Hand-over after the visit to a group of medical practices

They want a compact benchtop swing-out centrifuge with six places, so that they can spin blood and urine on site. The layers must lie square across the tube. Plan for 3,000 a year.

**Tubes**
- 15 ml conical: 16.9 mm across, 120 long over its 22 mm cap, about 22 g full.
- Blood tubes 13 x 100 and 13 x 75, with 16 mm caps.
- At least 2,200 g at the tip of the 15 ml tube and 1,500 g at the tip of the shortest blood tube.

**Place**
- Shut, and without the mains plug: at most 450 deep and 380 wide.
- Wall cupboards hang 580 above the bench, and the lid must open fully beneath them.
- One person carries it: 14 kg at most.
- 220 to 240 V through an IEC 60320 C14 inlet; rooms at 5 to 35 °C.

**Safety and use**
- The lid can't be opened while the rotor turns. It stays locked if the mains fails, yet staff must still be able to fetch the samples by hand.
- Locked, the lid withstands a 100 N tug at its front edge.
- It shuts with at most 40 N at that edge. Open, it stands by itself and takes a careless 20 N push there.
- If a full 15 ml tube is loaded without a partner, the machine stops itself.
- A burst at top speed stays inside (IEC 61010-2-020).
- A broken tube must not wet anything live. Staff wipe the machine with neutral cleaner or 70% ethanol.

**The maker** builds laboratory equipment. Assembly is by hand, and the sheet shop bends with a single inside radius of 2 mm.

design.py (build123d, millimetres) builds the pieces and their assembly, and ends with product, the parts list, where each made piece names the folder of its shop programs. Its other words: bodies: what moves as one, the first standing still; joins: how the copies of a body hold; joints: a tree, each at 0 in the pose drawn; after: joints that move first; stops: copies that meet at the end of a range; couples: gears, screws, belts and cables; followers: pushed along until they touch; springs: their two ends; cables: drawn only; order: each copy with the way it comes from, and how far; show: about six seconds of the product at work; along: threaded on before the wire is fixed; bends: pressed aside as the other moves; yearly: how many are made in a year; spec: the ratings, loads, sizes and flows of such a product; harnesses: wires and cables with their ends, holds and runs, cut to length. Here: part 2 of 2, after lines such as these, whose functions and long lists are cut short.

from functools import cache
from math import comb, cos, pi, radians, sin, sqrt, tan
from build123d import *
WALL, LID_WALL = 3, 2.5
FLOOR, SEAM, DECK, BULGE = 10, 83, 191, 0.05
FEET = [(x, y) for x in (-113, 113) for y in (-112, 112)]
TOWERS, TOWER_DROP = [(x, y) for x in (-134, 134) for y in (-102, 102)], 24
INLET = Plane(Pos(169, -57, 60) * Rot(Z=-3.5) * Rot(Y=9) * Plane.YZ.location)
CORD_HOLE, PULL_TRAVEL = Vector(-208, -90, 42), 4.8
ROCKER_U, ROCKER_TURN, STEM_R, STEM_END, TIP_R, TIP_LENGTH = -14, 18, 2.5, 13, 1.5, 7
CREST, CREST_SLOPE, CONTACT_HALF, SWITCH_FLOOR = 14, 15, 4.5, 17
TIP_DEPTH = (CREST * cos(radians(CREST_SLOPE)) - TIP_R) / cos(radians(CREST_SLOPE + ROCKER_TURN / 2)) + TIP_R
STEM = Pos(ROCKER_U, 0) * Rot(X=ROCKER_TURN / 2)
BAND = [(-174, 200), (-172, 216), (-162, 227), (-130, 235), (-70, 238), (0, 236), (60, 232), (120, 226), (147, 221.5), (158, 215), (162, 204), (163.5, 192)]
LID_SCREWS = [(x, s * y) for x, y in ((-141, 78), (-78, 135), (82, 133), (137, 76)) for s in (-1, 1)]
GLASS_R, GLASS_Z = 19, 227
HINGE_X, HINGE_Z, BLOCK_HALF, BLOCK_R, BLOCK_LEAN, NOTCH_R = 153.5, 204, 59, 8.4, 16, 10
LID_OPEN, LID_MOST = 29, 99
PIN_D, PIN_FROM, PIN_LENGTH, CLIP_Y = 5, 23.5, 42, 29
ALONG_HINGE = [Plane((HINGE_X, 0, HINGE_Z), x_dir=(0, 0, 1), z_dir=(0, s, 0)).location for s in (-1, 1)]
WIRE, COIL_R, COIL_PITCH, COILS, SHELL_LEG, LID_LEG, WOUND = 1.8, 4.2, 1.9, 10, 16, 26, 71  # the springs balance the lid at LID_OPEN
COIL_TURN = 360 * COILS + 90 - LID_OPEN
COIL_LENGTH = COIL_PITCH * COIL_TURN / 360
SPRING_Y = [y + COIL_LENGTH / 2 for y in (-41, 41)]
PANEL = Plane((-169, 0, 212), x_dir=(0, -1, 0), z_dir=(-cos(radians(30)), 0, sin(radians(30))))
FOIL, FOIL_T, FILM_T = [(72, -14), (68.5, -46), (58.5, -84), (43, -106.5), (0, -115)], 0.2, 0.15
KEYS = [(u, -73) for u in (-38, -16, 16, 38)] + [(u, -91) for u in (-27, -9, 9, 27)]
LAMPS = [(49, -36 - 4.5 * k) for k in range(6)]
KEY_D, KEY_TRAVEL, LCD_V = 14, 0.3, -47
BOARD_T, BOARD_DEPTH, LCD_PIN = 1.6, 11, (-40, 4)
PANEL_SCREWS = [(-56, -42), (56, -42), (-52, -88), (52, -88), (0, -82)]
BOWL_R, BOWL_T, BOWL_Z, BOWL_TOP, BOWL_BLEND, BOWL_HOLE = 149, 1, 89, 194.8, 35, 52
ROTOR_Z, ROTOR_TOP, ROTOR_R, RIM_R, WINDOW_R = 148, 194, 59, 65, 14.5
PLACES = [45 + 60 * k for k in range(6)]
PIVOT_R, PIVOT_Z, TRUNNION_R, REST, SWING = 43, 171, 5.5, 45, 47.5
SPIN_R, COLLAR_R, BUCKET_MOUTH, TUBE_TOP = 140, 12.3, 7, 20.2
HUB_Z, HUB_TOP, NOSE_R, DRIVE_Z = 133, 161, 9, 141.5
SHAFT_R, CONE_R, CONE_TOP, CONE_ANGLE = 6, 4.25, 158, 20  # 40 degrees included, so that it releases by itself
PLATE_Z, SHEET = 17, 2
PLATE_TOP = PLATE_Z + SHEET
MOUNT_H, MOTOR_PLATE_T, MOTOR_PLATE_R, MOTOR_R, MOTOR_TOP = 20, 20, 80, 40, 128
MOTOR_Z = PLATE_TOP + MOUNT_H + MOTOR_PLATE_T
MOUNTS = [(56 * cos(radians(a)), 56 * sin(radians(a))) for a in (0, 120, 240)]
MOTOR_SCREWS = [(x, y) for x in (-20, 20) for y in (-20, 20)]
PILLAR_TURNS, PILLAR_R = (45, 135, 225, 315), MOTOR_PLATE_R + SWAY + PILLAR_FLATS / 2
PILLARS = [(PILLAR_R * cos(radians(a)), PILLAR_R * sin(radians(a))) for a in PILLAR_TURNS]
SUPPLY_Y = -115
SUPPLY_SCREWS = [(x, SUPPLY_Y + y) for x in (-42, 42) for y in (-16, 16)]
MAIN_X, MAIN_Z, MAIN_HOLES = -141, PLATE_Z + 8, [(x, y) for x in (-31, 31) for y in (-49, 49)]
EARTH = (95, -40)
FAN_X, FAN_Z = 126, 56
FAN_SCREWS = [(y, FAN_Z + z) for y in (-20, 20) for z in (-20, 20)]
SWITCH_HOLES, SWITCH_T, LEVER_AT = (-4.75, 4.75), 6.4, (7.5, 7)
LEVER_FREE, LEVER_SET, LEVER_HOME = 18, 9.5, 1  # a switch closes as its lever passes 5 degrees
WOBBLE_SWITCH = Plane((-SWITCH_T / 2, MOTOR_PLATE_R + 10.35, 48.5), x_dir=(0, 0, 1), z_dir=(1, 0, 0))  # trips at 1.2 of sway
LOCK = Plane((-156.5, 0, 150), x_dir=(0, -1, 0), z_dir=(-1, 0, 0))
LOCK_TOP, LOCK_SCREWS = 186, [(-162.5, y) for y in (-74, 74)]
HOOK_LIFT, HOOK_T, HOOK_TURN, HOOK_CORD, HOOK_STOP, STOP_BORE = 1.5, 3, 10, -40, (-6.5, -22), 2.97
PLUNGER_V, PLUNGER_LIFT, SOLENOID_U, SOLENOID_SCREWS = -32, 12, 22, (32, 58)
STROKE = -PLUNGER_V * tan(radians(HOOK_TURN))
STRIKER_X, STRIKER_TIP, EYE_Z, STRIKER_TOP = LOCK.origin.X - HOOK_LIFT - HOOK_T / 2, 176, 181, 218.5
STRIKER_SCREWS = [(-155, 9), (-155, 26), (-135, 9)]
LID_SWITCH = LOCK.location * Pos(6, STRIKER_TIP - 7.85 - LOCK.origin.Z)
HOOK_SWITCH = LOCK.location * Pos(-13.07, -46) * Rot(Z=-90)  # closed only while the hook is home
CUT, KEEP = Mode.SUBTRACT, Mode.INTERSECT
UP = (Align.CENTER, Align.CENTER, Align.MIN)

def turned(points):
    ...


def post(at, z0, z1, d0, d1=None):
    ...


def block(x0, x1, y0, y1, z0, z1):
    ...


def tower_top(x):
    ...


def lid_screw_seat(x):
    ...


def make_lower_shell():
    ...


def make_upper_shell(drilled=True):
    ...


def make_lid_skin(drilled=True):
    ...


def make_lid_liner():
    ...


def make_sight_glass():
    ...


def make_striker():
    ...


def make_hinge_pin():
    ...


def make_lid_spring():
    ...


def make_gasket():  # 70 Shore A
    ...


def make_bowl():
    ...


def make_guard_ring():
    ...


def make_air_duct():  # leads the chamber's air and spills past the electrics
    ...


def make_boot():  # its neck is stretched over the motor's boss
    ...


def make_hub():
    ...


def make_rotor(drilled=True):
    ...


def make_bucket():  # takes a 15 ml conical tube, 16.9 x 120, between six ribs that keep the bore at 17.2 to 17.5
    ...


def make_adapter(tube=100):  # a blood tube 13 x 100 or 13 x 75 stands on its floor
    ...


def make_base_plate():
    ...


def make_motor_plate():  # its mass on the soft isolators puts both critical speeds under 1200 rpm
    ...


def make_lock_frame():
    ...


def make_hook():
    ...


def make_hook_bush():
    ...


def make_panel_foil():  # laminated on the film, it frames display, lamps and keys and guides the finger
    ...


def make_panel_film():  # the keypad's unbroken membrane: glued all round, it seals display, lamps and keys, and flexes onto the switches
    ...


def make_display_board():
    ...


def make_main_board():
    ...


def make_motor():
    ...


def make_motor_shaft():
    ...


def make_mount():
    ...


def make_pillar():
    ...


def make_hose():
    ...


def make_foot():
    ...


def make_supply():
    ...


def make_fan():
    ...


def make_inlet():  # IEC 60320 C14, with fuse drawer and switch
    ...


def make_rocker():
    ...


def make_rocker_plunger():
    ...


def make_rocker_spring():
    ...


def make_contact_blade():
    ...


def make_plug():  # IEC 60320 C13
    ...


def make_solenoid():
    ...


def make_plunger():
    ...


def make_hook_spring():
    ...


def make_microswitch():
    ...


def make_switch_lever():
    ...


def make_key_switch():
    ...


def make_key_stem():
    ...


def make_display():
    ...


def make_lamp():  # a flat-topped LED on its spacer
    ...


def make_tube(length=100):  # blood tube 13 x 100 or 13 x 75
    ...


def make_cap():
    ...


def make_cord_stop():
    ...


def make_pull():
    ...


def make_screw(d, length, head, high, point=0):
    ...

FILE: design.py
def make_nut(d, flats, high):
    with BuildPart() as p:
        with BuildSketch():
            RegularPolygon(flats / 2, 6, major_radius=False)
            Circle(d / 2, mode=CUT)
        extrude(amount=high)
    return p.part


def make_lock_nut(d, flats):
    with BuildPart() as p:
        add(make_nut(d, flats, 0.8 * d))
        add(turned([(d / 2, 0.8 * d), (0.47 * flats, 0.8 * d), (0.4 * flats, d + 1), (d / 2, d + 1)]))
    return p.part


def make_rotor_nut():
    with BuildPart() as p:
        add(make_nut(8, 13, 6.4))
        add(turned([(4, 6.4), (6.15, 6.4), (6.15, 16, 5.9), (0, 16), (0, 9.6), (4, 9.6)]))
    return p.part


def make_washer(bore, across, thick):
    with BuildPart() as p:
        Cylinder(across / 2, thick, align=UP)
        Hole(bore / 2)
    return p.part


def make_clip():
    with BuildPart() as p:
        add(make_washer(4, 9, 0.7))
        add(block(0, 5, -1.7, 1.7, 0, 1), mode=CUT)
    return p.part


def make_dowel():
    with BuildPart() as p:
        Cylinder(1.5, 8, align=UP)
        chamfer(p.edges().filter_by(GeomType.CIRCLE), 0.3)
    return p.part


# Places
FLIP = Rot(X=180)
OPEN = Pos(HINGE_X, 0, HINGE_Z) * Rot(Y=LID_OPEN) * Pos(-HINGE_X, 0, -HINGE_Z)
LID_SPRINGS = [Pos(HINGE_X, y, HINGE_Z) * Rot(X=90) for y in SPRING_Y]
BUCKETS = [Rot(Z=a) * Pos(PIVOT_R, 0, PIVOT_Z) * Rot(Y=-REST) for a in PLACES]
TUBES = [b * Pos(0, 0, TUBE_TOP) for b in BUCKETS]
LONG, SHORT = (1, 2, 4, 5), (0, 3)  # one opposite pair of places is loaded with short tubes
ON_BOARD = PANEL.offset(-BOARD_DEPTH).location
ON_LOCK = LOCK.location
SOLENOID = ON_LOCK * Pos(0, PLUNGER_V)
SWITCHES = [LID_SWITCH, WOBBLE_SWITCH.location, HOOK_SWITCH]
ON_STEM = INLET.location * STEM
PLUG = INLET.location * Pos(7.5, 2.75)
FAN = Pos(FAN_X, 0, FAN_Z) * Rot(Y=-90)
PULL = CORD_HOLE + (-4, 0, -9)
WASHER = Pos(0, 0, 0.5)
UNDER_BASE = [Pos(*at, PLATE_Z) * FLIP for at in PILLARS + MOUNTS]
ON_MOUNTS = [Pos(*at, MOTOR_Z) for at in MOUNTS]
UNDER_MOTOR = [Pos(*at, MOTOR_Z - MOTOR_PLATE_T) * FLIP for at in MOTOR_SCREWS]

if __name__ == "__main__":
    bucket, adapter, tube, cap = make_bucket(), make_adapter(), make_tube(), make_cap()
    m4, long_m4, m3, nut = make_screw(4, 8, 8, 3.1), make_screw(4, 25, 8, 3.1), make_screw(3, 6, 5.6, 2.4), make_nut(4, 7, 3.2)
    tapping, m3_nut = make_screw(2.9, 9.5, 5.5, 2.4, 2.3), make_lock_nut(3, 5.5)
    assembly = Compound(children=[
        Location() * make_lower_shell(),  # Lower shell-1
        Location() * make_upper_shell(),  # Upper shell-1
        *[Pos(x, y, tower_top(x) - WALL) * FLIP * make_screw(4.2, 16, 8, 3.5, 3.4) for x, y in TOWERS],  # Shell screw
        *[Pos(*at) * make_foot() for at in FEET],  # Foot
        *[Pos(*at, PLATE_TOP) * make_lock_nut(4, 7) for at in FEET],  # Foot nut
        OPEN * make_lid_skin(),  # Lid skin-1
        OPEN * make_lid_liner(),  # Lid liner-1
        OPEN * Pos(0, 0, GLASS_Z) * make_sight_glass(),  # Sight glass-1
        OPEN * make_striker(),  # Striker-1
        *[OPEN * Pos(x, y, lid_screw_seat(x)) * FLIP * tapping for x, y in LID_SCREWS],  # Lid screw
        *[OPEN * Pos(x, y, lid_screw_seat(x) - 2.4) * post((0, 0), -0.6, 0, 6.2) for x, y in LID_SCREWS],  # Screw cap
        *[OPEN * Pos(*at, STRIKER_TOP - SHEET) * FLIP * tapping for at in STRIKER_SCREWS],  # Striker screw
        *[at * Pos(0, 0, PIN_FROM) * make_hinge_pin() for at in ALONG_HINGE],  # Hinge pin
        *[at * Pos(0, 0, CLIP_Y + 0.05) * make_clip() for at in ALONG_HINGE],  # Pin clip
        *[at * make_lid_spring() for at in LID_SPRINGS],  # Lid spring
        Location() * make_gasket(),  # Gasket-1
        Location() * make_bowl(),  # Bowl-1
        Location() * make_guard_ring(),  # Guard ring-1
        Location() * make_air_duct(),  # Air duct-1
        Location() * make_hose(),  # Air hose-1
        Location() * make_boot(),  # Motor boot-1
        Location() * make_base_plate(),  # Base plate-1
        *[Pos(*at, PLATE_TOP) * Rot(Z=a) * make_pillar() for at, a in zip(PILLARS, PILLAR_TURNS)],  # Pillar
        *[Pos(*at, BOWL_Z + BOWL_T) * m4 for at in PILLARS],  # Bowl screw
        *[at * make_washer(4.3, 7, 0.5) for at in UNDER_BASE + ON_MOUNTS + UNDER_MOTOR],  # Lock washer
        *[at * WASHER * m4 for at in UNDER_BASE],  # Base screw
        *[Pos(*at, PLATE_TOP) * make_mount() for at in MOUNTS],  # Isolator
        Pos(0, 0, MOTOR_Z - MOTOR_PLATE_T) * make_motor_plate(),  # Motor plate-1
        *[at * WASHER * long_m4 for at in ON_MOUNTS],  # Isolator screw
        *[at * WASHER * long_m4 for at in UNDER_MOTOR],  # Motor screw
        Location() * make_motor(),  # Motor-1
        Location() * make_motor_shaft(),  # Motor shaft-1
        Location() * make_hub(),  # Hub-1
        Rot(Z=PLACES[0]) * make_rotor(),  # Rotor-1
        Pos(0, 0, HUB_TOP) * make_rotor_nut(),  # Rotor nut-1
        *[at * bucket for at in BUCKETS],  # Bucket
        *[BUCKETS[k] * adapter for k in LONG],  # Adapter
        *[BUCKETS[k] * make_adapter(75) for k in SHORT],  # Short adapter
        *[TUBES[k] * tube for k in LONG],  # Tube
        *[TUBES[k] * make_tube(75) for k in SHORT],  # Short tube
        *[at * cap for at in TUBES[0::3]],  # Red cap
        *[at * cap for at in TUBES[1::3]],  # Blue cap
        *[at * cap for at in TUBES[2::3]],  # Yellow cap
        Location() * make_supply(),  # Power supply-1
        *[Pos(*at, PLATE_Z) * FLIP * m3 for at in SUPPLY_SCREWS],  # Supply screw
        Pos(MAIN_X, 0, MAIN_Z) * make_main_board(),  # Main board-1
        *[Pos(MAIN_X + x, y, PLATE_Z) * make_washer(3, 4.2, 8) for x, y in MAIN_HOLES],  # Standoff
        *[Pos(MAIN_X + x, y, MAIN_Z + BOARD_T) * m3 for x, y in MAIN_HOLES],  # Board screw
        Pos(*EARTH, PLATE_Z) * post((0, 0), 0, 12, 4),  # Earth stud-1
        Pos(*EARTH, PLATE_TOP + 0.8) * make_washer(4.3, 8, 0.5),  # Earth washer-1
        Pos(*EARTH, PLATE_TOP + 1.3) * nut,  # Earth nut-1
        FAN * make_fan(),  # Fan-1
        *[Pos(FAN_X - 10, y, z) * Rot(Y=-90) * make_screw(3, 16, 5.6, 2.4) for y, z in FAN_SCREWS],  # Fan screw
        *[Pos(FAN_X + SHEET, y, z) * Rot(Y=90) * m3_nut for y, z in FAN_SCREWS],  # Fan nut
        INLET.location * make_inlet(),  # Inlet-1
        INLET.location * make_rocker(),  # Rocker-1
        ON_STEM * Pos(0, 0, -TIP_DEPTH) * make_rocker_plunger(),  # Rocker plunger-1
        ON_STEM * Pos(0, 0, TIP_LENGTH - TIP_DEPTH) * make_rocker_spring(),  # Rocker spring-1
        INLET.location * make_contact_blade(),  # Contact blade-1
        PLUG * make_plug(),  # Mains plug-1
        Location() * make_lock_frame(),  # Lock frame-1
        *[Pos(*at, LOCK_TOP - SHEET) * FLIP * make_screw(3.5, 13, 6.6, 2.9, 2.8) for at in LOCK_SCREWS],  # Lock screw
        ON_LOCK * Pos(0, 0, HOOK_LIFT) * make_hook(),  # Hook-1
        ON_LOCK * make_hook_bush(),  # Hook bush-1
        ON_LOCK * Pos(0, 0, HOOK_LIFT + HOOK_T + 0.3) * make_washer(3.2, 7, 0.5),  # Hook washer-1
        ON_LOCK * Pos(0, 0, -SHEET) * post((0, 0), 0, 12, 3),  # Hook stud-1
        ON_LOCK * Pos(0, 0, HOOK_LIFT + HOOK_T + 0.8) * m3_nut,  # Hook nut-1
        ON_LOCK * Pos(*HOOK_STOP, -SHEET - 0.5) * make_dowel(),  # Stop pin-1
        SOLENOID * make_solenoid(),  # Solenoid-1
        SOLENOID * make_plunger(),  # Plunger-1
        SOLENOID * Pos(8, 0, PLUNGER_LIFT) * Rot(Y=90) * make_hook_spring(),  # Hook spring-1
        *[SOLENOID * Pos(u, 0, -SHEET) * FLIP * m3 for u in SOLENOID_SCREWS],  # Solenoid screw
        *[at * make_microswitch() for at in SWITCHES],  # Microswitch
        *[at * Pos(*LEVER_AT) * Rot(Z=-a) * make_switch_lever() for at, a in zip(SWITCHES, (LEVER_FREE, LEVER_SET, LEVER_HOME))],  # Switch lever
        *[at * Pos(u, 0, SWITCH_T) * make_screw(2, 10, 4, 1.6) for at in SWITCHES for u in SWITCH_HOLES],  # Switch screw
        *[at * Pos(u, 0, -SHEET) * FLIP * make_nut(2, 4, 1.6) for at in SWITCHES for u in SWITCH_HOLES],  # Switch nut
        Pos(PULL) * make_cord_stop(),  # Cord stop-1
        Pos(PULL) * make_pull(),  # Release pull-1
        PANEL.location * make_panel_film(),  # Panel film-1
        PANEL.offset(FILM_T).location * make_panel_foil(),  # Panel foil-1
        ON_BOARD * Pos(0, 0, -BOARD_T) * make_display_board(),  # Display board-1
        ON_BOARD * Pos(0, LCD_V) * make_display(),  # Display-1
        *[ON_BOARD * Pos(*at) * make_key_switch() for at in KEYS],  # Key switch
        *[ON_BOARD * Pos(*at) * make_key_stem() for at in KEYS],  # Key stem
        *[ON_BOARD * Pos(*at) * make_lamp() for at in LAMPS],  # Lamp
        *[ON_BOARD * Pos(*at, -BOARD_T) * FLIP * tapping for at in PANEL_SCREWS],  # Panel screw
    ])


def copies(name, count, first=1):
    return [f"{name}-{k}" for k in range(first, first + count)]


def made(folder, material, finish, **more):
    return {"folder": folder, "material": material, "finish": finish, **more}


def bought(name, material, finish, grams, **more):
    return {"bought": name, "material": material, "finish": finish, "grams": grams, **more}


def thread(male, d, at, z0, z1):
    return {"male": male, "d": d, "pitch": {3: 0.5, 4: 0.7, 8: 1.25}[d], "from": [*at, z0], "to": [*at, z1]}


def put(names, way, travel):
    return {"put": [names] if isinstance(names, str) else names, "from": way, "travel": travel}


def joint(name, kind, on, at, axis, span=None, **more):
    return {"name": name, "type": kind, "on": on, "moves": name, "at": at, "axis": axis, **({"range": span} if span else {}), **more}


def spot(place, *point):
    return (place * Pos(*point)).position


def way(place, *direction):
    return spot(place, *direction) - place.position


def socket(ref, board="Main board-1", **more):
    return {"board": board, "ref": ref, **more}


def act(name, moves, grip, at, by, curve, hold="Lower shell-1"):
    return {"act": name, "joint": moves, "from": curve[0][0], "to": curve[-1][0], "grip": grip, "at": at, "hold": hold, "by": by, "curve": curve, "source": "worked"}


def wires(one, other, size, *nets):
    """Pin for pin from one end to the other; a net is (name, colour, amps)."""
    return [[net, f"{one}.{k}", f"{other}.{k}", f"{size} {colour}", amps] for k, (net, colour, amps) in enumerate(nets, 1)]


X, Y, Z = Vector(1, 0, 0), Vector(0, 1, 0), Vector(0, 0, 1)
WHITE, BLACK = "#e6e6e9 plastic", "#17171b plastic"
MOTOR = "brushless DC motor 24 V 100 W 4500 rpm with Hall sensors and thermal cut-out"
INLET_UNIT = "IEC C14 inlet 250 V with rocker switch and 2 A fuse 5x20, snap-in for a 2.5 mm panel; rocker 5 N, its coil spring 1.8 N/mm, free length 10"
SOLENOID_UNIT, KEY_SWITCH = "pull solenoid 24 V 36 W pulse, 18 N at 6 mm", "tactile switch 6x6x11, 1.6 N"
MICROSWITCH = "sealed subminiature microswitch with hinge lever, IP67, 30 V 1 A"
SIX, EIGHT = range(1, 7), range(1, 9)
CAPS = [f"{colour} cap-{k}" for k in (1, 2) for colour in ("Red", "Blue", "Yellow")]
ADAPTERS, SAMPLES = ([f"Short {name.lower()}-1", *copies(name, 2), f"Short {name.lower()}-2", *copies(name, 2, 3)] for name in ("Adapter", "Tube"))
SHUT, RAISED, DRAWN, UNSCREWED, LIFTED = -LID_OPEN, LID_MOST - LID_OPEN, 92, 2300, 40
LID_UP, LID_FRONT, LID_NOSE = way(OPEN, 0, 0, 1), way(OPEN, -1, 0, 0), spot(OPEN, BAND[2][0], 0, BAND[2][1])
OUT = (-300, 0, 70)  # between lid and deck

product = {
    "name": "Benchtop swing-out centrifuge",
    "yearly": 3000,
    "pieces": {
        "Lower shell": made("lower_shell", "ABS V0", "#728b9c plastic"),
        "Upper shell": made("upper_shell", "ABS V0", WHITE),
        "Lid skin": made("lid_skin", "ABS V0", WHITE),
        "Lid liner": made("lid_liner", "ABS V0", WHITE),
        "Sight glass": made("sight_glass", "PC", "clear"),
        "Striker": made("striker", "stainless steel 304", "stainless steel"),
        "Hinge pin": made("hinge_pin", "stainless steel 303", "stainless steel"),
        "Lid spring": made("lid_spring", "stainless spring steel 301", "stainless steel"),
        "Gasket": made("gasket", "rubber EPDM", "#8b96a2 rubber"),
        "Bowl": made("bowl", "steel DC01", "#a4a8ad paint"),
        "Guard ring": made("guard_ring", "steel DC01", "#a4a8ad paint"),
        "Air duct": made("air_duct", "ABS V0", BLACK),
        "Motor boot": made("motor_boot", "rubber EPDM", "black rubber"),
        "Base plate": made("base_plate", "galvanised steel DX51D", "zinc steel"),
        "Motor plate": made("motor_plate", "mild steel S235", "zinc steel"),
        "Hub": made("hub", "brass C360", "brass"),
        "Rotor": made("rotor", "PA6-GF30", BLACK),
        "Bucket": made("bucket", "PA6-GF30", BLACK),
        "Adapter": made("adapter", "PP medical", "white plastic"),
        "Short adapter": made("short_adapter", "PP medical", "white plastic"),
        "Lock frame": made("lock_frame", "galvanised steel DX51D", "zinc steel"),
        "Hook": made("hook", "stainless steel 304", "stainless steel"),
        "Hook bush": made("hook_bush", "brass C360", "brass"),
        "Hook spring": made("hook_spring", "stainless steel 304", "stainless steel"),
        "Panel foil": made("panel_foil", "PET", "#109faa plastic"),
        "Panel film": made("panel_film", "PET", "clear", flexible=True),
        "Main board": made("main_board", "FR4", "green"),
        "Display board": made("display_board", "FR4", "green"),
        "Motor": bought(MOTOR, "steel", "aluminium", 1550, threads=[thread(False, 4, at, MOTOR_Z, MOTOR_Z + 8) for at in MOTOR_SCREWS]),
        "Motor shaft": bought(MOTOR, "steel", "steel", 95, threads=[thread(True, 8, (0, 0), CONE_TOP, HUB_TOP + 8)]),
        "Isolator": bought("rubber vibration mount 15x20, M4 female both ends, 40 Shore A, 25 N/mm axial, 4 N/mm shear, loss factor 0.2", "rubber CR", "black rubber", 9,
                           threads=[thread(False, 4, (0, 0), 0, 7), thread(False, 4, (0, 0), MOUNT_H, MOUNT_H - 7)]),
        "Pillar": bought("hexagon spacer M4x70, female both ends", "steel", "zinc steel", 28,
                         threads=[thread(False, 4, (0, 0), 0, 10), thread(False, 4, (0, 0), BOWL_Z - PLATE_TOP, BOWL_Z - PLATE_TOP - 10)]),
        "Foot": bought("rubber suction foot 32 with M4x15 stud", "rubber NR", "black rubber", 7, threads=[thread(True, 4, (0, 0), FLOOR, FLOOR + 15)]),
        "Power supply": bought("enclosed power supply 100-240 V to 24 V 120 W", "aluminium", "aluminium", 300,
                               threads=[thread(False, 3, at, PLATE_TOP, PLATE_TOP + 5) for at in SUPPLY_SCREWS]),
        "Fan": bought("fan 50x50x10 24 V 1.5 W", "PBT-GF30", BLACK, 20),
        "Air hose": bought("silicone hose 19x23, 125 long", "silicone", "grey rubber", 20),
        "Screw cap": bought("self-adhesive screw cover 6, white", "PVC", WHITE, 0.03),
        "Inlet": bought(INLET_UNIT, "PA6 V0", BLACK, 22),
        "Rocker": bought(INLET_UNIT, "PA6 V0", BLACK, 1),
        "Rocker plunger": bought(INLET_UNIT, "acetal (POM)", WHITE, 0.07),
        "Rocker spring": bought(INLET_UNIT, "spring steel", "steel", 0.09),
        "Contact blade": bought(INLET_UNIT, "brass C260", "brass", 0.3),
        "Mains plug": bought("IEC C13 plug of the mains cord, 250 V 10 A", "PVC", BLACK, 35),
        "Solenoid": bought(SOLENOID_UNIT, "steel", "zinc steel", 85, threads=[thread(False, 3, (u, 0), 0, 4.6) for u in SOLENOID_SCREWS]),
        "Plunger": bought(SOLENOID_UNIT, "steel", "steel", 20),
        "Microswitch": bought(MICROSWITCH, "PBT-GF30", BLACK, 2),
        "Switch lever": bought(MICROSWITCH, "stainless steel 304", "stainless steel", 0.2),
        "Key switch": bought(KEY_SWITCH, "PA6", BLACK, 0.3),
        "Key stem": bought(KEY_SWITCH, "PA6", WHITE, 0.1),
        "Lamp": bought("flat-top LED 2 mm, green, 3 mA, on a spacer", "PC", "#dfeadf plastic", 0.2),
        "Display": bought("backlit segment LCD module 89x27, I2C, 5 V 0.2 W", "glass", "#eef0ee plastic", 28),
        "Earth washer": bought("toothed lock washer DIN 6798 A 4.3", "spring steel", "zinc steel", 0.2),
        "Lock washer": bought("serrated safety washer 4.3x7x0.5", "spring steel", "blackened steel", 0.1),
        "Cord stop": bought("screw-on stop for 0.8 wire rope", "stainless steel 304", "stainless steel", 0.5),
        "Release pull": bought("push-on end sleeve, red", "PVC", "#e2403c plastic", 0.3),
        "Tube": bought("blood collection tube 13x100", "PET", "clear", 4, prop=True),
        "Short tube": bought("blood collection tube 13x75", "PET", "clear", 3, prop=True),
        **{f"{colour} cap": bought(f"blood tube cap 16, {colour.lower()}", "HDPE", f"{shade} plastic", 1.5, prop=True)
           for colour, shade in (("Red", "#d01f3c"), ("Blue", "#1b96c8"), ("Yellow", "#e2d01e"))},
        **{name: {"bought": size} for size, names in {
            "TAPPING 4.2x16": ["Shell screw"], "TAPPING 3.5x13": ["Lock screw"], "TAPPING 2.9x9.5": ["Lid screw", "Striker screw", "Panel screw"],
            "ISO7045 M4x8": ["Bowl screw", "Base screw"], "ISO7045 M4x25": ["Isolator screw", "Motor screw"], "ISO7045 M3x16": ["Fan screw"],
            "ISO7045 M3x6": ["Supply screw", "Board screw", "Solenoid screw"], "ISO7045 M2x10": ["Switch screw"],
            "ISO4032 M2": ["Switch nut"], "ISO4032 M4": ["Earth nut"], "ISO10511 M3": ["Fan nut", "Hook nut"], "ISO10511 M4": ["Foot nut"],
            "DIN1587 M8": ["Rotor nut"], "ISO7089 M3": ["Hook washer"], "DIN6799 4": ["Pin clip"], "ISO2338 3x8": ["Stop pin"],
            "STANDOFF M3x8": ["Standoff"], "STUD M3x12": ["Hook stud"], "STUD M4x12": ["Earth stud"]}.items() for name in names},
    },
    "bodies": {
        "frame": ["Lower shell-1"],
        "lid": ["Lid skin-1", "Lid liner-1", "Sight glass-1", "Striker-1", *copies("Lid screw", 8), *copies("Screw cap", 8), *copies("Striker screw", 3)],
        "shaft": ["Motor shaft-1"], "rotor": ["Hub-1", "Rotor-1"], "nut": ["Rotor nut-1"],
        **{f"bucket {k}": [f"Bucket-{k}"] for k in SIX},
        **{f"adapter {k}": [ADAPTERS[k - 1]] for k in SIX},
        **{f"tube {k}": [SAMPLES[k - 1], CAPS[k - 1]] for k in SIX},
        **{f"key {k}": [f"Key stem-{k}"] for k in EIGHT},
        "hook": ["Hook-1"], "plunger": ["Plunger-1"], "lid switch": ["Switch lever-1"], "hook switch": ["Switch lever-3"],
        "rocker": ["Rocker-1"], "rocker plunger": ["Rocker plunger-1"], "pull": ["Release pull-1", "Cord stop-1"],
    },
    "joins": [  # thread locker holds the switch nuts, and holds and seals the bowl screws; it is not drawn
        ["Rotor-1", "Hub-1", "overmould"],
        ["Guard ring-1", "Bowl-1", "weld"],  # spot welds
        ["Air duct-1", "Guard ring-1", "glue"],  # elastic sealant, all round its flange and in the ring's seam at each air hole
        ["Air hose-1", "Air duct-1", "press"], ["Air hose-1", "Lower shell-1", "press"],
        ["Gasket-1", "Upper shell-1", "snap"], ["Motor boot-1", "Bowl-1", "snap"], ["Motor boot-1", "Motor-1", "press"], ["Inlet-1", "Lower shell-1", "snap"],
        ["Mains plug-1", "Inlet-1", "press"],  # its sprung contacts grip the pins and it pulls out by hand
        ["Panel film-1", "Upper shell-1", "glue"], ["Panel foil-1", "Panel film-1", "glue"], *[[f"Screw cap-{k}", f"Lid screw-{k}", "glue"] for k in EIGHT],
        ["Stop pin-1", "Lock frame-1", "press"], ["Hook stud-1", "Lock frame-1", "press"], ["Release pull-1", "Cord stop-1", "press"],
        *[[name, "Base plate-1", "press"] for name in [*copies("Standoff", 4), "Earth stud-1"]],
        *[[name, "Display board-1", "solder"] for name in [*copies("Key switch", 8), *copies("Lamp", 6), "Display-1"]],
        *[[*pair, "press"] for pair in zip(CAPS, SAMPLES)],
    ],
    "joints": [
        joint("lid", "hinge", "frame", (HINGE_X, 0, HINGE_Z), Y, [SHUT, RAISED]),
        joint("hook", "hinge", "frame", LOCK.origin, -X, [0, HOOK_TURN]),
        joint("plunger", "slide", "frame", spot(SOLENOID, SOLENOID_U, 0, PLUNGER_LIFT), -Y, [0, STROKE]),
        joint("lid switch", "hinge", "frame", spot(LID_SWITCH, *LEVER_AT, SWITCH_T / 2), X, [-LEVER_FREE, 0]),
        joint("hook switch", "hinge", "frame", spot(HOOK_SWITCH, *LEVER_AT, SWITCH_T / 2), X, [0, LEVER_FREE - LEVER_HOME]),
        joint("pull", "cord", "frame", PULL + 9 * Z, -Z, [0, PULL_TRAVEL]),
        joint("rocker", "hinge", "frame", ON_STEM.position, INLET.x_dir, [-ROCKER_TURN, 0], holds_by=["Rocker plunger-1", "Contact blade-1"]),
        joint("rocker plunger", "slide", "rocker", spot(ON_STEM, 0, 0, 2 - STEM_END), way(ON_STEM, 0, 0, 1), [0, TIP_DEPTH - CREST]),
        joint("shaft", "hinge", "frame", (0, 0, MOTOR_TOP), Z),  # runs anticlockwise from above, so that starting tightens the nut
        joint("nut", "screw", "shaft", (0, 0, HUB_TOP), Z, [0, UNSCREWED], pitch=1.25, comes_out=True, after={"lid": RAISED}),
        joint("rotor", "slide", "shaft", (0, 0, HUB_Z), Z, [0, LIFTED], comes_out=True, lifts_off=True, after={"lid": RAISED, "nut": UNSCREWED}),
        # A bucket rises 3 out of its cradle and then draws inward through its window
        *[joint(f"bucket {k}", "hinge", "rotor", at.position, way(at, 0, -1, 0), [0, SWING], lifts_off=True, holds_by="load") for k, at in zip(SIX, BUCKETS)],
        *[joint(f"{name} {k}", "slide", f"{holder} {k}", at.position, way(at, 0, 0, 1), [0, DRAWN], comes_out=True, holds_by="hand", after={"lid": RAISED})
          for name, holder in (("adapter", "bucket"), ("tube", "adapter")) for k, at in zip(SIX, BUCKETS)],
        *[joint(f"key {k}", "slide", "frame", spot(ON_BOARD, *at, 2), -PANEL.z_dir, [0, KEY_TRAVEL]) for k, at in zip(EIGHT, KEYS)],
    ],
    "stops": [
        {"joint": "lid", "at": SHUT, "between": ["Striker-1", "Lock frame-1"]},
        {"joint": "lid", "at": RAISED, "between": ["Lid skin-1", "Upper shell-1"]},
        {"joint": "hook", "at": 0, "between": ["Hook-1", "Stop pin-1"]},
        {"joint": "hook", "at": HOOK_TURN, "between": ["Plunger-1", "Solenoid-1"]},
        *[{"joint": "rocker", "at": at, "between": ["Rocker-1", "Inlet-1"]} for at in (-ROCKER_TURN, 0)],
        {"joint": "rotor", "at": 0, "between": ["Hub-1", "Motor shaft-1"]},
        *[{"joint": f"tube {k}", "at": 0, "between": [SAMPLES[k - 1], ADAPTERS[k - 1]]} for k in SIX],
        *[{"joint": f"adapter {k}", "at": 0, "between": [ADAPTERS[k - 1], f"Bucket-{k}"]} for k in SIX],
        *[{"joint": f"bucket {k}", "at": at, "between": [f"Bucket-{k}", "Rotor-1"]} for k in SIX for at in (0, SWING)],
    ],
    # The plunger's pin runs in the hook's slot, and either moves the other. The pull draws the hook by its cord,
    # and sinks by the slack when the solenoid or the striker turns the hook
    "couples": [{"follows": "plunger", "drive": "hook", "ratio": STROKE / HOOK_TURN, "between": ["Plunger-1", "Hook-1"]},
                {"follows": "pull", "drive": "hook", "ratio": PULL_TRAVEL / HOOK_TURN, "cable": True}],
    "followers": [{"joint": "hook", "between": ["Hook-1", "Striker-1"], "toward": -1},  # cammed aside on its ramp, then sprung into the eye
                  {"joint": "rocker plunger", "between": ["Rocker plunger-1", "Contact blade-1"], "toward": -1},
                  {"joint": "lid switch", "between": ["Switch lever-1", "Striker-1"], "toward": 1},
                  {"joint": "hook switch", "between": ["Switch lever-3", "Hook-1"], "toward": 1}],
    "bends": [["Gasket-1", "Lid liner-1"]],

    "springs": [
        {"copy": "Hook spring-1", "from": ["plunger", spot(SOLENOID, 8, 0, PLUNGER_LIFT)], "to": ["frame", spot(SOLENOID, SOLENOID_U, 0, PLUNGER_LIFT)]},
        {"copy": "Rocker spring-1", "from": ["rocker plunger", spot(ON_STEM, 0, 0, TIP_LENGTH - TIP_DEPTH)], "to": ["rocker", ON_STEM.position]},
        *[{"copy": f"Lid spring-{k}", "from": ["frame", spot(at, COIL_R, -SHELL_LEG, 0)],
           "to": ["lid", spot(at * Rot(Z=COIL_TURN), COIL_R, LID_LEG, COIL_LENGTH)]} for k, at in enumerate(LID_SPRINGS, 1)],
    ],
    # The cord is looped through the hook's hole and crimped; it is threaded overlong and trimmed at its stop
    "cables": [{"d": 0.8, "finish": "steel", "through": [["hook", spot(ON_LOCK, 0, HOOK_CORD, HOOK_LIFT + HOOK_T + 0.2), (-0.5, -0.7, -0.5)], ["frame", CORD_HOLE + 4 * X, -X],
                                                      ["frame", PULL + 9 * Z, -Z], ["pull", PULL, -Z]]}],
    "harnesses": [
        {"name": "Mains cord", "after": "Mains plug-1",
         "ends": {"plug": {"on": "Inlet-1", "drawn": "Mains plug-1", "by": "C13", "at": spot(PLUG, 0, 0, 46), "out": INLET.z_dir},
                  "wall": {"by": "open", "at": (330, -62, 47), "out": -X}},
         "runs": [["plug", 116, "wall"]],
         "cables": [{"kind": "3x0.75 mains cord", "from": "plug", "to": "wall",
                     "cores": [["L", "1", "1", "brown", 1], ["N", "2", "2", "blue", 1], ["PE", "3", "3", "green-yellow", 0]]}]},
        {"name": "Mains", "after": "Inlet-1",
         "ends": {"inlet": {"on": "Inlet-1", "by": "spade 4.8", "at": spot(INLET.location, 0, 0, -27), "out": -INLET.z_dir, "row": INLET.x_dir, "pitch": 12},
                  "supply": {"on": "Power supply-1", "by": "JST VH 3", "at": (52, SUPPLY_Y, 40), "out": X, "row": Y},
                  "earth": {"on": "Earth stud-1", "by": "ring M4", "at": (*EARTH, PLATE_TOP), "out": -Y, "row": Z}},
         "runs": [["inlet", 105, "supply"], ["inlet", 110, "earth"]],
         "wires": [["L", "inlet.1", "supply.1", "0.75 mm2 brown", 1], ["N", "inlet.2", "supply.3", "0.75 mm2 blue", 1],
                   ["PE", "inlet.3", "earth.1", "0.75 mm2 green-yellow"]]},
        {"name": "Supply", "after": "Inlet-1",
         "ends": {"supply": {"on": "Power supply-1", "by": "JST VH 2", "at": (-52, SUPPLY_Y, 40), "out": -X, "row": Y}, "board": socket("J1")},
         "runs": [{"via": ["supply", 120, (-110, -65, 62), "board"], "cover": "twisted"}],
         "wires": wires("supply", "board", "AWG18", ("+24V", "red", 4.6), ("GND", "black", 4.6))},
        {"name": "Phases", "after": "Inlet-1",
         "ends": {"motor": {"on": "Motor-1", "by": "lead", "at": (-39, -9, 72), "out": -X}, "board": socket("J2")},
         "runs": [["motor", 100, (-90, -12, 74), "board"]],
         "wires": wires("motor", "board", "AWG20", ("U", "yellow", 4.4), ("V", "red", 4.4), ("W", "black", 4.4))},
        {"name": "Hall sensors", "after": "Inlet-1",
         "ends": {"motor": {"on": "Motor-1", "by": "lead", "at": (-39, 9, 72), "out": -X}, "board": socket("J3")},
         "runs": [["motor", 100, (-90, 17, 72), "board"]],
         "wires": wires("motor", "board", "AWG26", ("+5V", "red", 0.03), ("GND", "black", 0.03), ("H1", "blue", 0.01), ("H2", "green", 0.01), ("H3", "white", 0.01))},
        {"name": "Fan and imbalance switch", "after": "Inlet-1",
         "ends": {"fan": {"on": "Fan-1", "by": "lead", "at": (FAN_X - 5, 25, 40), "out": Y}, "board": socket("J4"),
                  "switch": {"on": "Microswitch-2", "by": "solder", "at": spot(SWITCHES[1], -4, -6.4, SWITCH_T / 2), "out": Y, "row": Z, "pitch": 8}},
         "holds": {"rear": {"by": "tape", "on": "Base plate-1", "at": (85, 85, 21), "along": (-1, 1, 0)},
                   "side": {"by": "tape", "on": "Base plate-1", "at": (-40, 117, 21), "along": -X}},
         "runs": [["fan", 80, "rear", 140, "side", 148, (-110, 65, 55), "board"], ["switch", 60, "side"]],
         "wires": wires("fan", "board", "AWG26", ("+24V", "red", 0.1), ("GND", "black", 0.1))
         + [["WOBBLE", "switch.1", "board.3", "AWG26 white", 0.01], ["GND", "switch.2", "board.4", "AWG26 black", 0.01]]},
        {"name": "Solenoid", "after": "@lock",
         "ends": {"coil": {"on": "Solenoid-1", "by": "lead", "at": spot(SOLENOID, SOLENOID_U + 38, -15, PLUNGER_LIFT), "out": -Z}, "board": socket("J5", after="@top")},
         "runs": [["coil", 140, (-150, -78, 62), "board"]],
         "wires": wires("coil", "board", "AWG24", ("ARMED", "red", 1.5), ("COIL", "violet", 1.5))},
        {"name": "Interlock", "after": "@lock",  # lid down and hook home, in series
         "ends": {"lid": {"on": "Microswitch-1", "by": "solder", "at": spot(LID_SWITCH, 4, -5.5, 4.2), "out": -X, "row": Y, "pitch": 8},
                  "hook": {"on": "Microswitch-3", "by": "solder", "at": spot(HOOK_SWITCH, 4, -6.4, SWITCH_T / 2), "out": Y, "row": Z, "pitch": 8},
                  "board": socket("J7", after="@top")},
         "holds": {"fork": {"at": (-184, 40, 92), "along": -Z}},
         "runs": [["lid", 105, (-180, 15, 140), "fork", 135, (-195, 5, 62), "board"], ["hook", 45, "fork"]],
         "wires": [["LID", "lid.1", "board.1", "AWG26 white", 0.02], ["LINK", "lid.2", "hook.1", "AWG26 grey", 0.02], ["GND", "hook.2", "board.3", "AWG26 black", 0.02]]},
        {"name": "Panel", "after": "@keyboard",
         "ends": {"panel": socket("J1", "Display board-1"), "board": socket("J6", after="@top")},
         "holds": {"wall": {"by": "tape", "on": "Upper shell-1", "at": (-221, 60, 102), "along": (0, 1, -0.3)}},  # from here it hangs free, so that the top lifts off
         "runs": [["panel", 105, (-185, 30, 115), "wall", 165, (-190, 70, 70), "board"]],
         "wires": wires("panel", "board", "AWG26", ("+5V", "red", 0.1), ("GND", "black", 0.1), ("SDA", "blue", 0.01), ("SCL", "yellow", 0.01))},
    ],
    "order": [
        {"group": "drive", "steps": [
            put(["Motor-1", "Motor shaft-1"], Z, 10), put("Motor plate-1", -Z, 10), put(copies("Lock washer", 4, 11), -Z, 5), put(copies("Motor screw", 4), -Z, 12)]},
        {"group": "chassis", "steps": [
            {"put": ["Base plate-1"]}, put([*copies("Standoff", 4), "Earth stud-1"], -Z, 15),
            put(["Microswitch-2", "Switch lever-2"], X, 10), put(copies("Switch screw", 2, 3), X, 12), put(copies("Switch nut", 2, 3), -X, 5),
            put("Fan-1", Z, 60), put(copies("Fan screw", 4), -X, 20), put(copies("Fan nut", 4), X, 8),
            put([*copies("Isolator", 3), *copies("Pillar", 4), "Power supply-1"], Z, 80), put(copies("Lock washer", 7), -Z, 5),
            put(copies("Base screw", 7) + copies("Supply screw", 4), -Z, 12), put("Main board-1", Z, 20), put(copies("Board screw", 4), Z, 10),
            put("@drive", Z, 60), put(copies("Lock washer", 3, 8), Z, 5), put(copies("Isolator screw", 3), Z, 12), put("Earth washer-1", Z, 15), put("Earth nut-1", Z, 15)]},
        {"group": "chamber", "steps": [{"put": ["Bowl-1"]}, put("Guard ring-1", Z, 60), put("Air duct-1", X, 30)]},  # the ring is wrapped tight round the bowl and then welded
        {"group": "lock", "steps": [
            {"put": ["Lock frame-1"]}, put("Hook stud-1", X, 15), put(["Stop pin-1", "Hook bush-1"], -X, 12),
            put("Hook-1", -X, 12), put("Hook washer-1", -X, 10), put("Hook nut-1", -X, 10),
            {"group": "actuator", "steps": [{"put": ["Solenoid-1"]}, put("Hook spring-1", Y, 10), put("Plunger-1", Y, 50)]},
            put("@actuator", -X, 20), put(copies("Solenoid screw", 2), X, 10),
            put(["Microswitch-1", "Switch lever-1", "Microswitch-3", "Switch lever-3"], -X, 10),
            put(copies("Switch screw", 2) + copies("Switch screw", 2, 5), -X, 12), put(copies("Switch nut", 2) + copies("Switch nut", 2, 5), X, 5)]},
        {"group": "keyboard", "steps": [
            {"put": ["Display board-1"]}, put([*copies("Key switch", 8), *copies("Key stem", 8), *copies("Lamp", 6), "Display-1"], PANEL.z_dir, 15)]},
        {"group": "cover", "steps": [
            {"put": ["Lid skin-1"]}, put(["Sight glass-1", "Striker-1"], -LID_UP, 50), put(copies("Striker screw", 3), -LID_UP, 15),
            put("Lid liner-1", -LID_UP, 60), put(copies("Lid screw", 8), -LID_UP, 15), put(copies("Screw cap", 8), -LID_UP, 10)]},
        {"group": "top", "steps": [
            {"put": ["Upper shell-1"]}, {"put": copies("Lid spring", 2), "path": [(0, 0, -40), (-60, 0, 0), (0, 0, -100)]},
            put("@cover", LID_FRONT, 60),
            *[{"put": [f"Hinge pin-{k}"], "path": [(0, -s * (PIN_FROM + PIN_LENGTH / 2), 0), (0, 0, -120)]} for k, s in ((1, -1), (2, 1))],
            put(copies("Pin clip", 2), -Z, 120), put("Gasket-1", -Z, 110), put("@keyboard", -PANEL.z_dir, 14), put(copies("Panel screw", 5), -PANEL.z_dir, 10),
            put("@lock", -Z, 120), put(copies("Lock screw", 2), -Z, 15), put("Panel film-1", PANEL.z_dir, 10), put("Panel foil-1", PANEL.z_dir, 10)]},
        {"group": "head", "steps": [{"put": ["Hub-1"]}, put("Rotor-1", -Z, 60)]},  # moulded round the hub and then balanced
        *[{"group": f"sample {k}", "steps": [{"put": [SAMPLES[k - 1]]}, put(CAPS[k - 1], way(at, 0, 0, 1), 15)]} for k, at in zip(SIX, BUCKETS)],
        {"put": ["Lower shell-1"]}, put(copies("Foot", 4), -Z, 20), put("@chassis", Z, 200), put(copies("Foot nut", 4), Z, 10),
        put(["Inlet-1", "Rocker-1", "Rocker plunger-1", "Rocker spring-1", "Contact blade-1"], INLET.z_dir, 35), put("Air hose-1", Z, 30), put("@chamber", Z, 100), put(copies("Bowl screw", 4), Z, 12), put("Motor boot-1", Z, 100),
        put("@top", Z, 150), put(copies("Shell screw", 4), -Z, 200), put("Cord stop-1", -X, 10), put("Release pull-1", -Z, 10),
        {"put": ["@head"], "path": [(0, 0, LIFTED), (-50, 0, 33), OUT]}, {"put": ["Rotor nut-1"], "path": [(0, 0, 45), OUT]},
        *[{"put": [f"Bucket-{k}"], "path": [(0, 0, 3), way(at, 0, 0, 115), (-20, 0, 20), OUT]} for k, at in zip(SIX, BUCKETS)],
        *[{"put": [name], "path": [way(at, 0, 0, 100), (-15, 0, 20), OUT]} for k, at in zip(SIX, BUCKETS) for name in (ADAPTERS[k - 1], f"@sample {k}")],
        put("Mains plug-1", INLET.z_dir, 20),
    ],
    "show": [  # the striker cams the hook aside as the lid shuts; the solenoid draws it after the run
        {"move": {"rocker": -ROCKER_TURN, "lid": RAISED}, "seconds": 1}, {"move": {"tube 3": DRAWN}, "seconds": 0.5}, {"move": {"tube 3": 0}, "seconds": 0.5},
        {"move": {"lid": SHUT + 3}, "seconds": 0.7}, {"move": {"lid": SHUT}, "seconds": 0.4}, {"move": {"key 5": KEY_TRAVEL}, "seconds": 0.2},
        {"move": {"key 5": 0, "shaft": 720, **{f"bucket {k}": REST for k in SIX}}, "light": True, "seconds": 1},
        {"move": {"shaft": 2160}, "seconds": 1, "steady": True},
        {"move": {"shaft": 2880, **{f"bucket {k}": 0 for k in SIX}}, "seconds": 1},
        {"move": {"key 8": KEY_TRAVEL, "hook": HOOK_TURN}, "seconds": 0.1}, {"move": {"key 8": 0, "lid": 0}, "seconds": 0.6}, {"move": {"hook": 0}, "seconds": 0.1},
    ],
    "spec": {
        "size": [None, 340, None], "grams": 12000, "volts": 230, "watts": 200, "rpm": 4000, "rcf": 2510, "range_c": [5, 35],
        "mates": [["Bucket-1", "tube 15 hole"], ["Adapter-1", "13x100 hole"], ["Short adapter-1", "13x75 hole"]],
        "wetted": SAMPLES + ADAPTERS, "meets": ["water", "ethanol"],
        "work": [{"drive": "pull", "by": "finger", "out": "hook", "travel": HOOK_TURN}],
        "loads": [{"joint": "shaft", "newton_metres": 0.2}],
        "acts": [
            act("switch on", "rocker", "Rocker-1", spot(INLET.location, ROCKER_U, 6, 4.5), ["Rocker spring-1", ["Rocker plunger-1", "Contact blade-1"]],
                [[0, 5], [-7, 4.4], [-9, 1.5], [-11, -1.1], [-ROCKER_TURN, -1.9]]),
            act("raise lid", "lid", "Lid skin-1", LID_NOSE, copies("Lid spring", 2), [[0, 0.2], [30, 0.1], [RAISED, -0.7]]),
            act("tube from hole", "tube 3", CAPS[2], spot(TUBES[2], 0, 8, -3), [[SAMPLES[2], ADAPTERS[2]]], [[0, 0.1], [DRAWN, 0.05]]),
            act("turn rotor to the next place", "shaft", "Rotor-1", (-RIM_R, 0, ROTOR_TOP - 1.5), ["grease and cogging of the motor"], [[0, 15], [60, 10]]),
            act("lid latch", "lid", "Lid skin-1", LID_NOSE, [*copies("Lid spring", 2), "Hook spring-1", ["Striker-1", "Hook-1"], ["Lid liner-1", "Gasket-1"]],
                [[RAISED, 0.7], [0, 0.5], [SHUT + 2.2, 1.5], [SHUT + 2.1, 5], [SHUT + 1.25, 9.5], [SHUT + 1.1, 3.5], [SHUT + 0.5, 6.5], [SHUT + 0.13, 16], [SHUT, 31]]),
            act("key press", "key 5", "Key stem-5", spot(ON_BOARD, *KEYS[4], BOARD_DEPTH), ["dome of the bought switch", "flexing of the film over it"],
                [[0, 0.3], [0.2, 2.1], [0.25, 1.7], [KEY_TRAVEL, 3]]),
            act("release the lid without power", "hook", "Release pull-1", PULL - (2.3, 0, 11), ["Hook spring-1", ["Hook-1", "Striker-1"]],
                [[0, 12], [7, 14], [7.5, 5], [HOOK_TURN, 5.5]]),
            act("rotor fix", "nut", "Rotor nut-1", (0, 6.5, HUB_TOP + 3), [["Rotor nut-1", "Hub-1"]], [[UNSCREWED, 10], [20, 10], [0, 3000]], "Rotor-1"),  # the last turn with a 13 mm socket
            act("lift", "rotor", "Rotor-1", (-RIM_R, 0, ROTOR_TOP - 1.5), [["Hub-1", "Motor shaft-1"]], [[0, 5], [1, 4.5], [LIFTED, 4.5]]),
        ],
    },
}
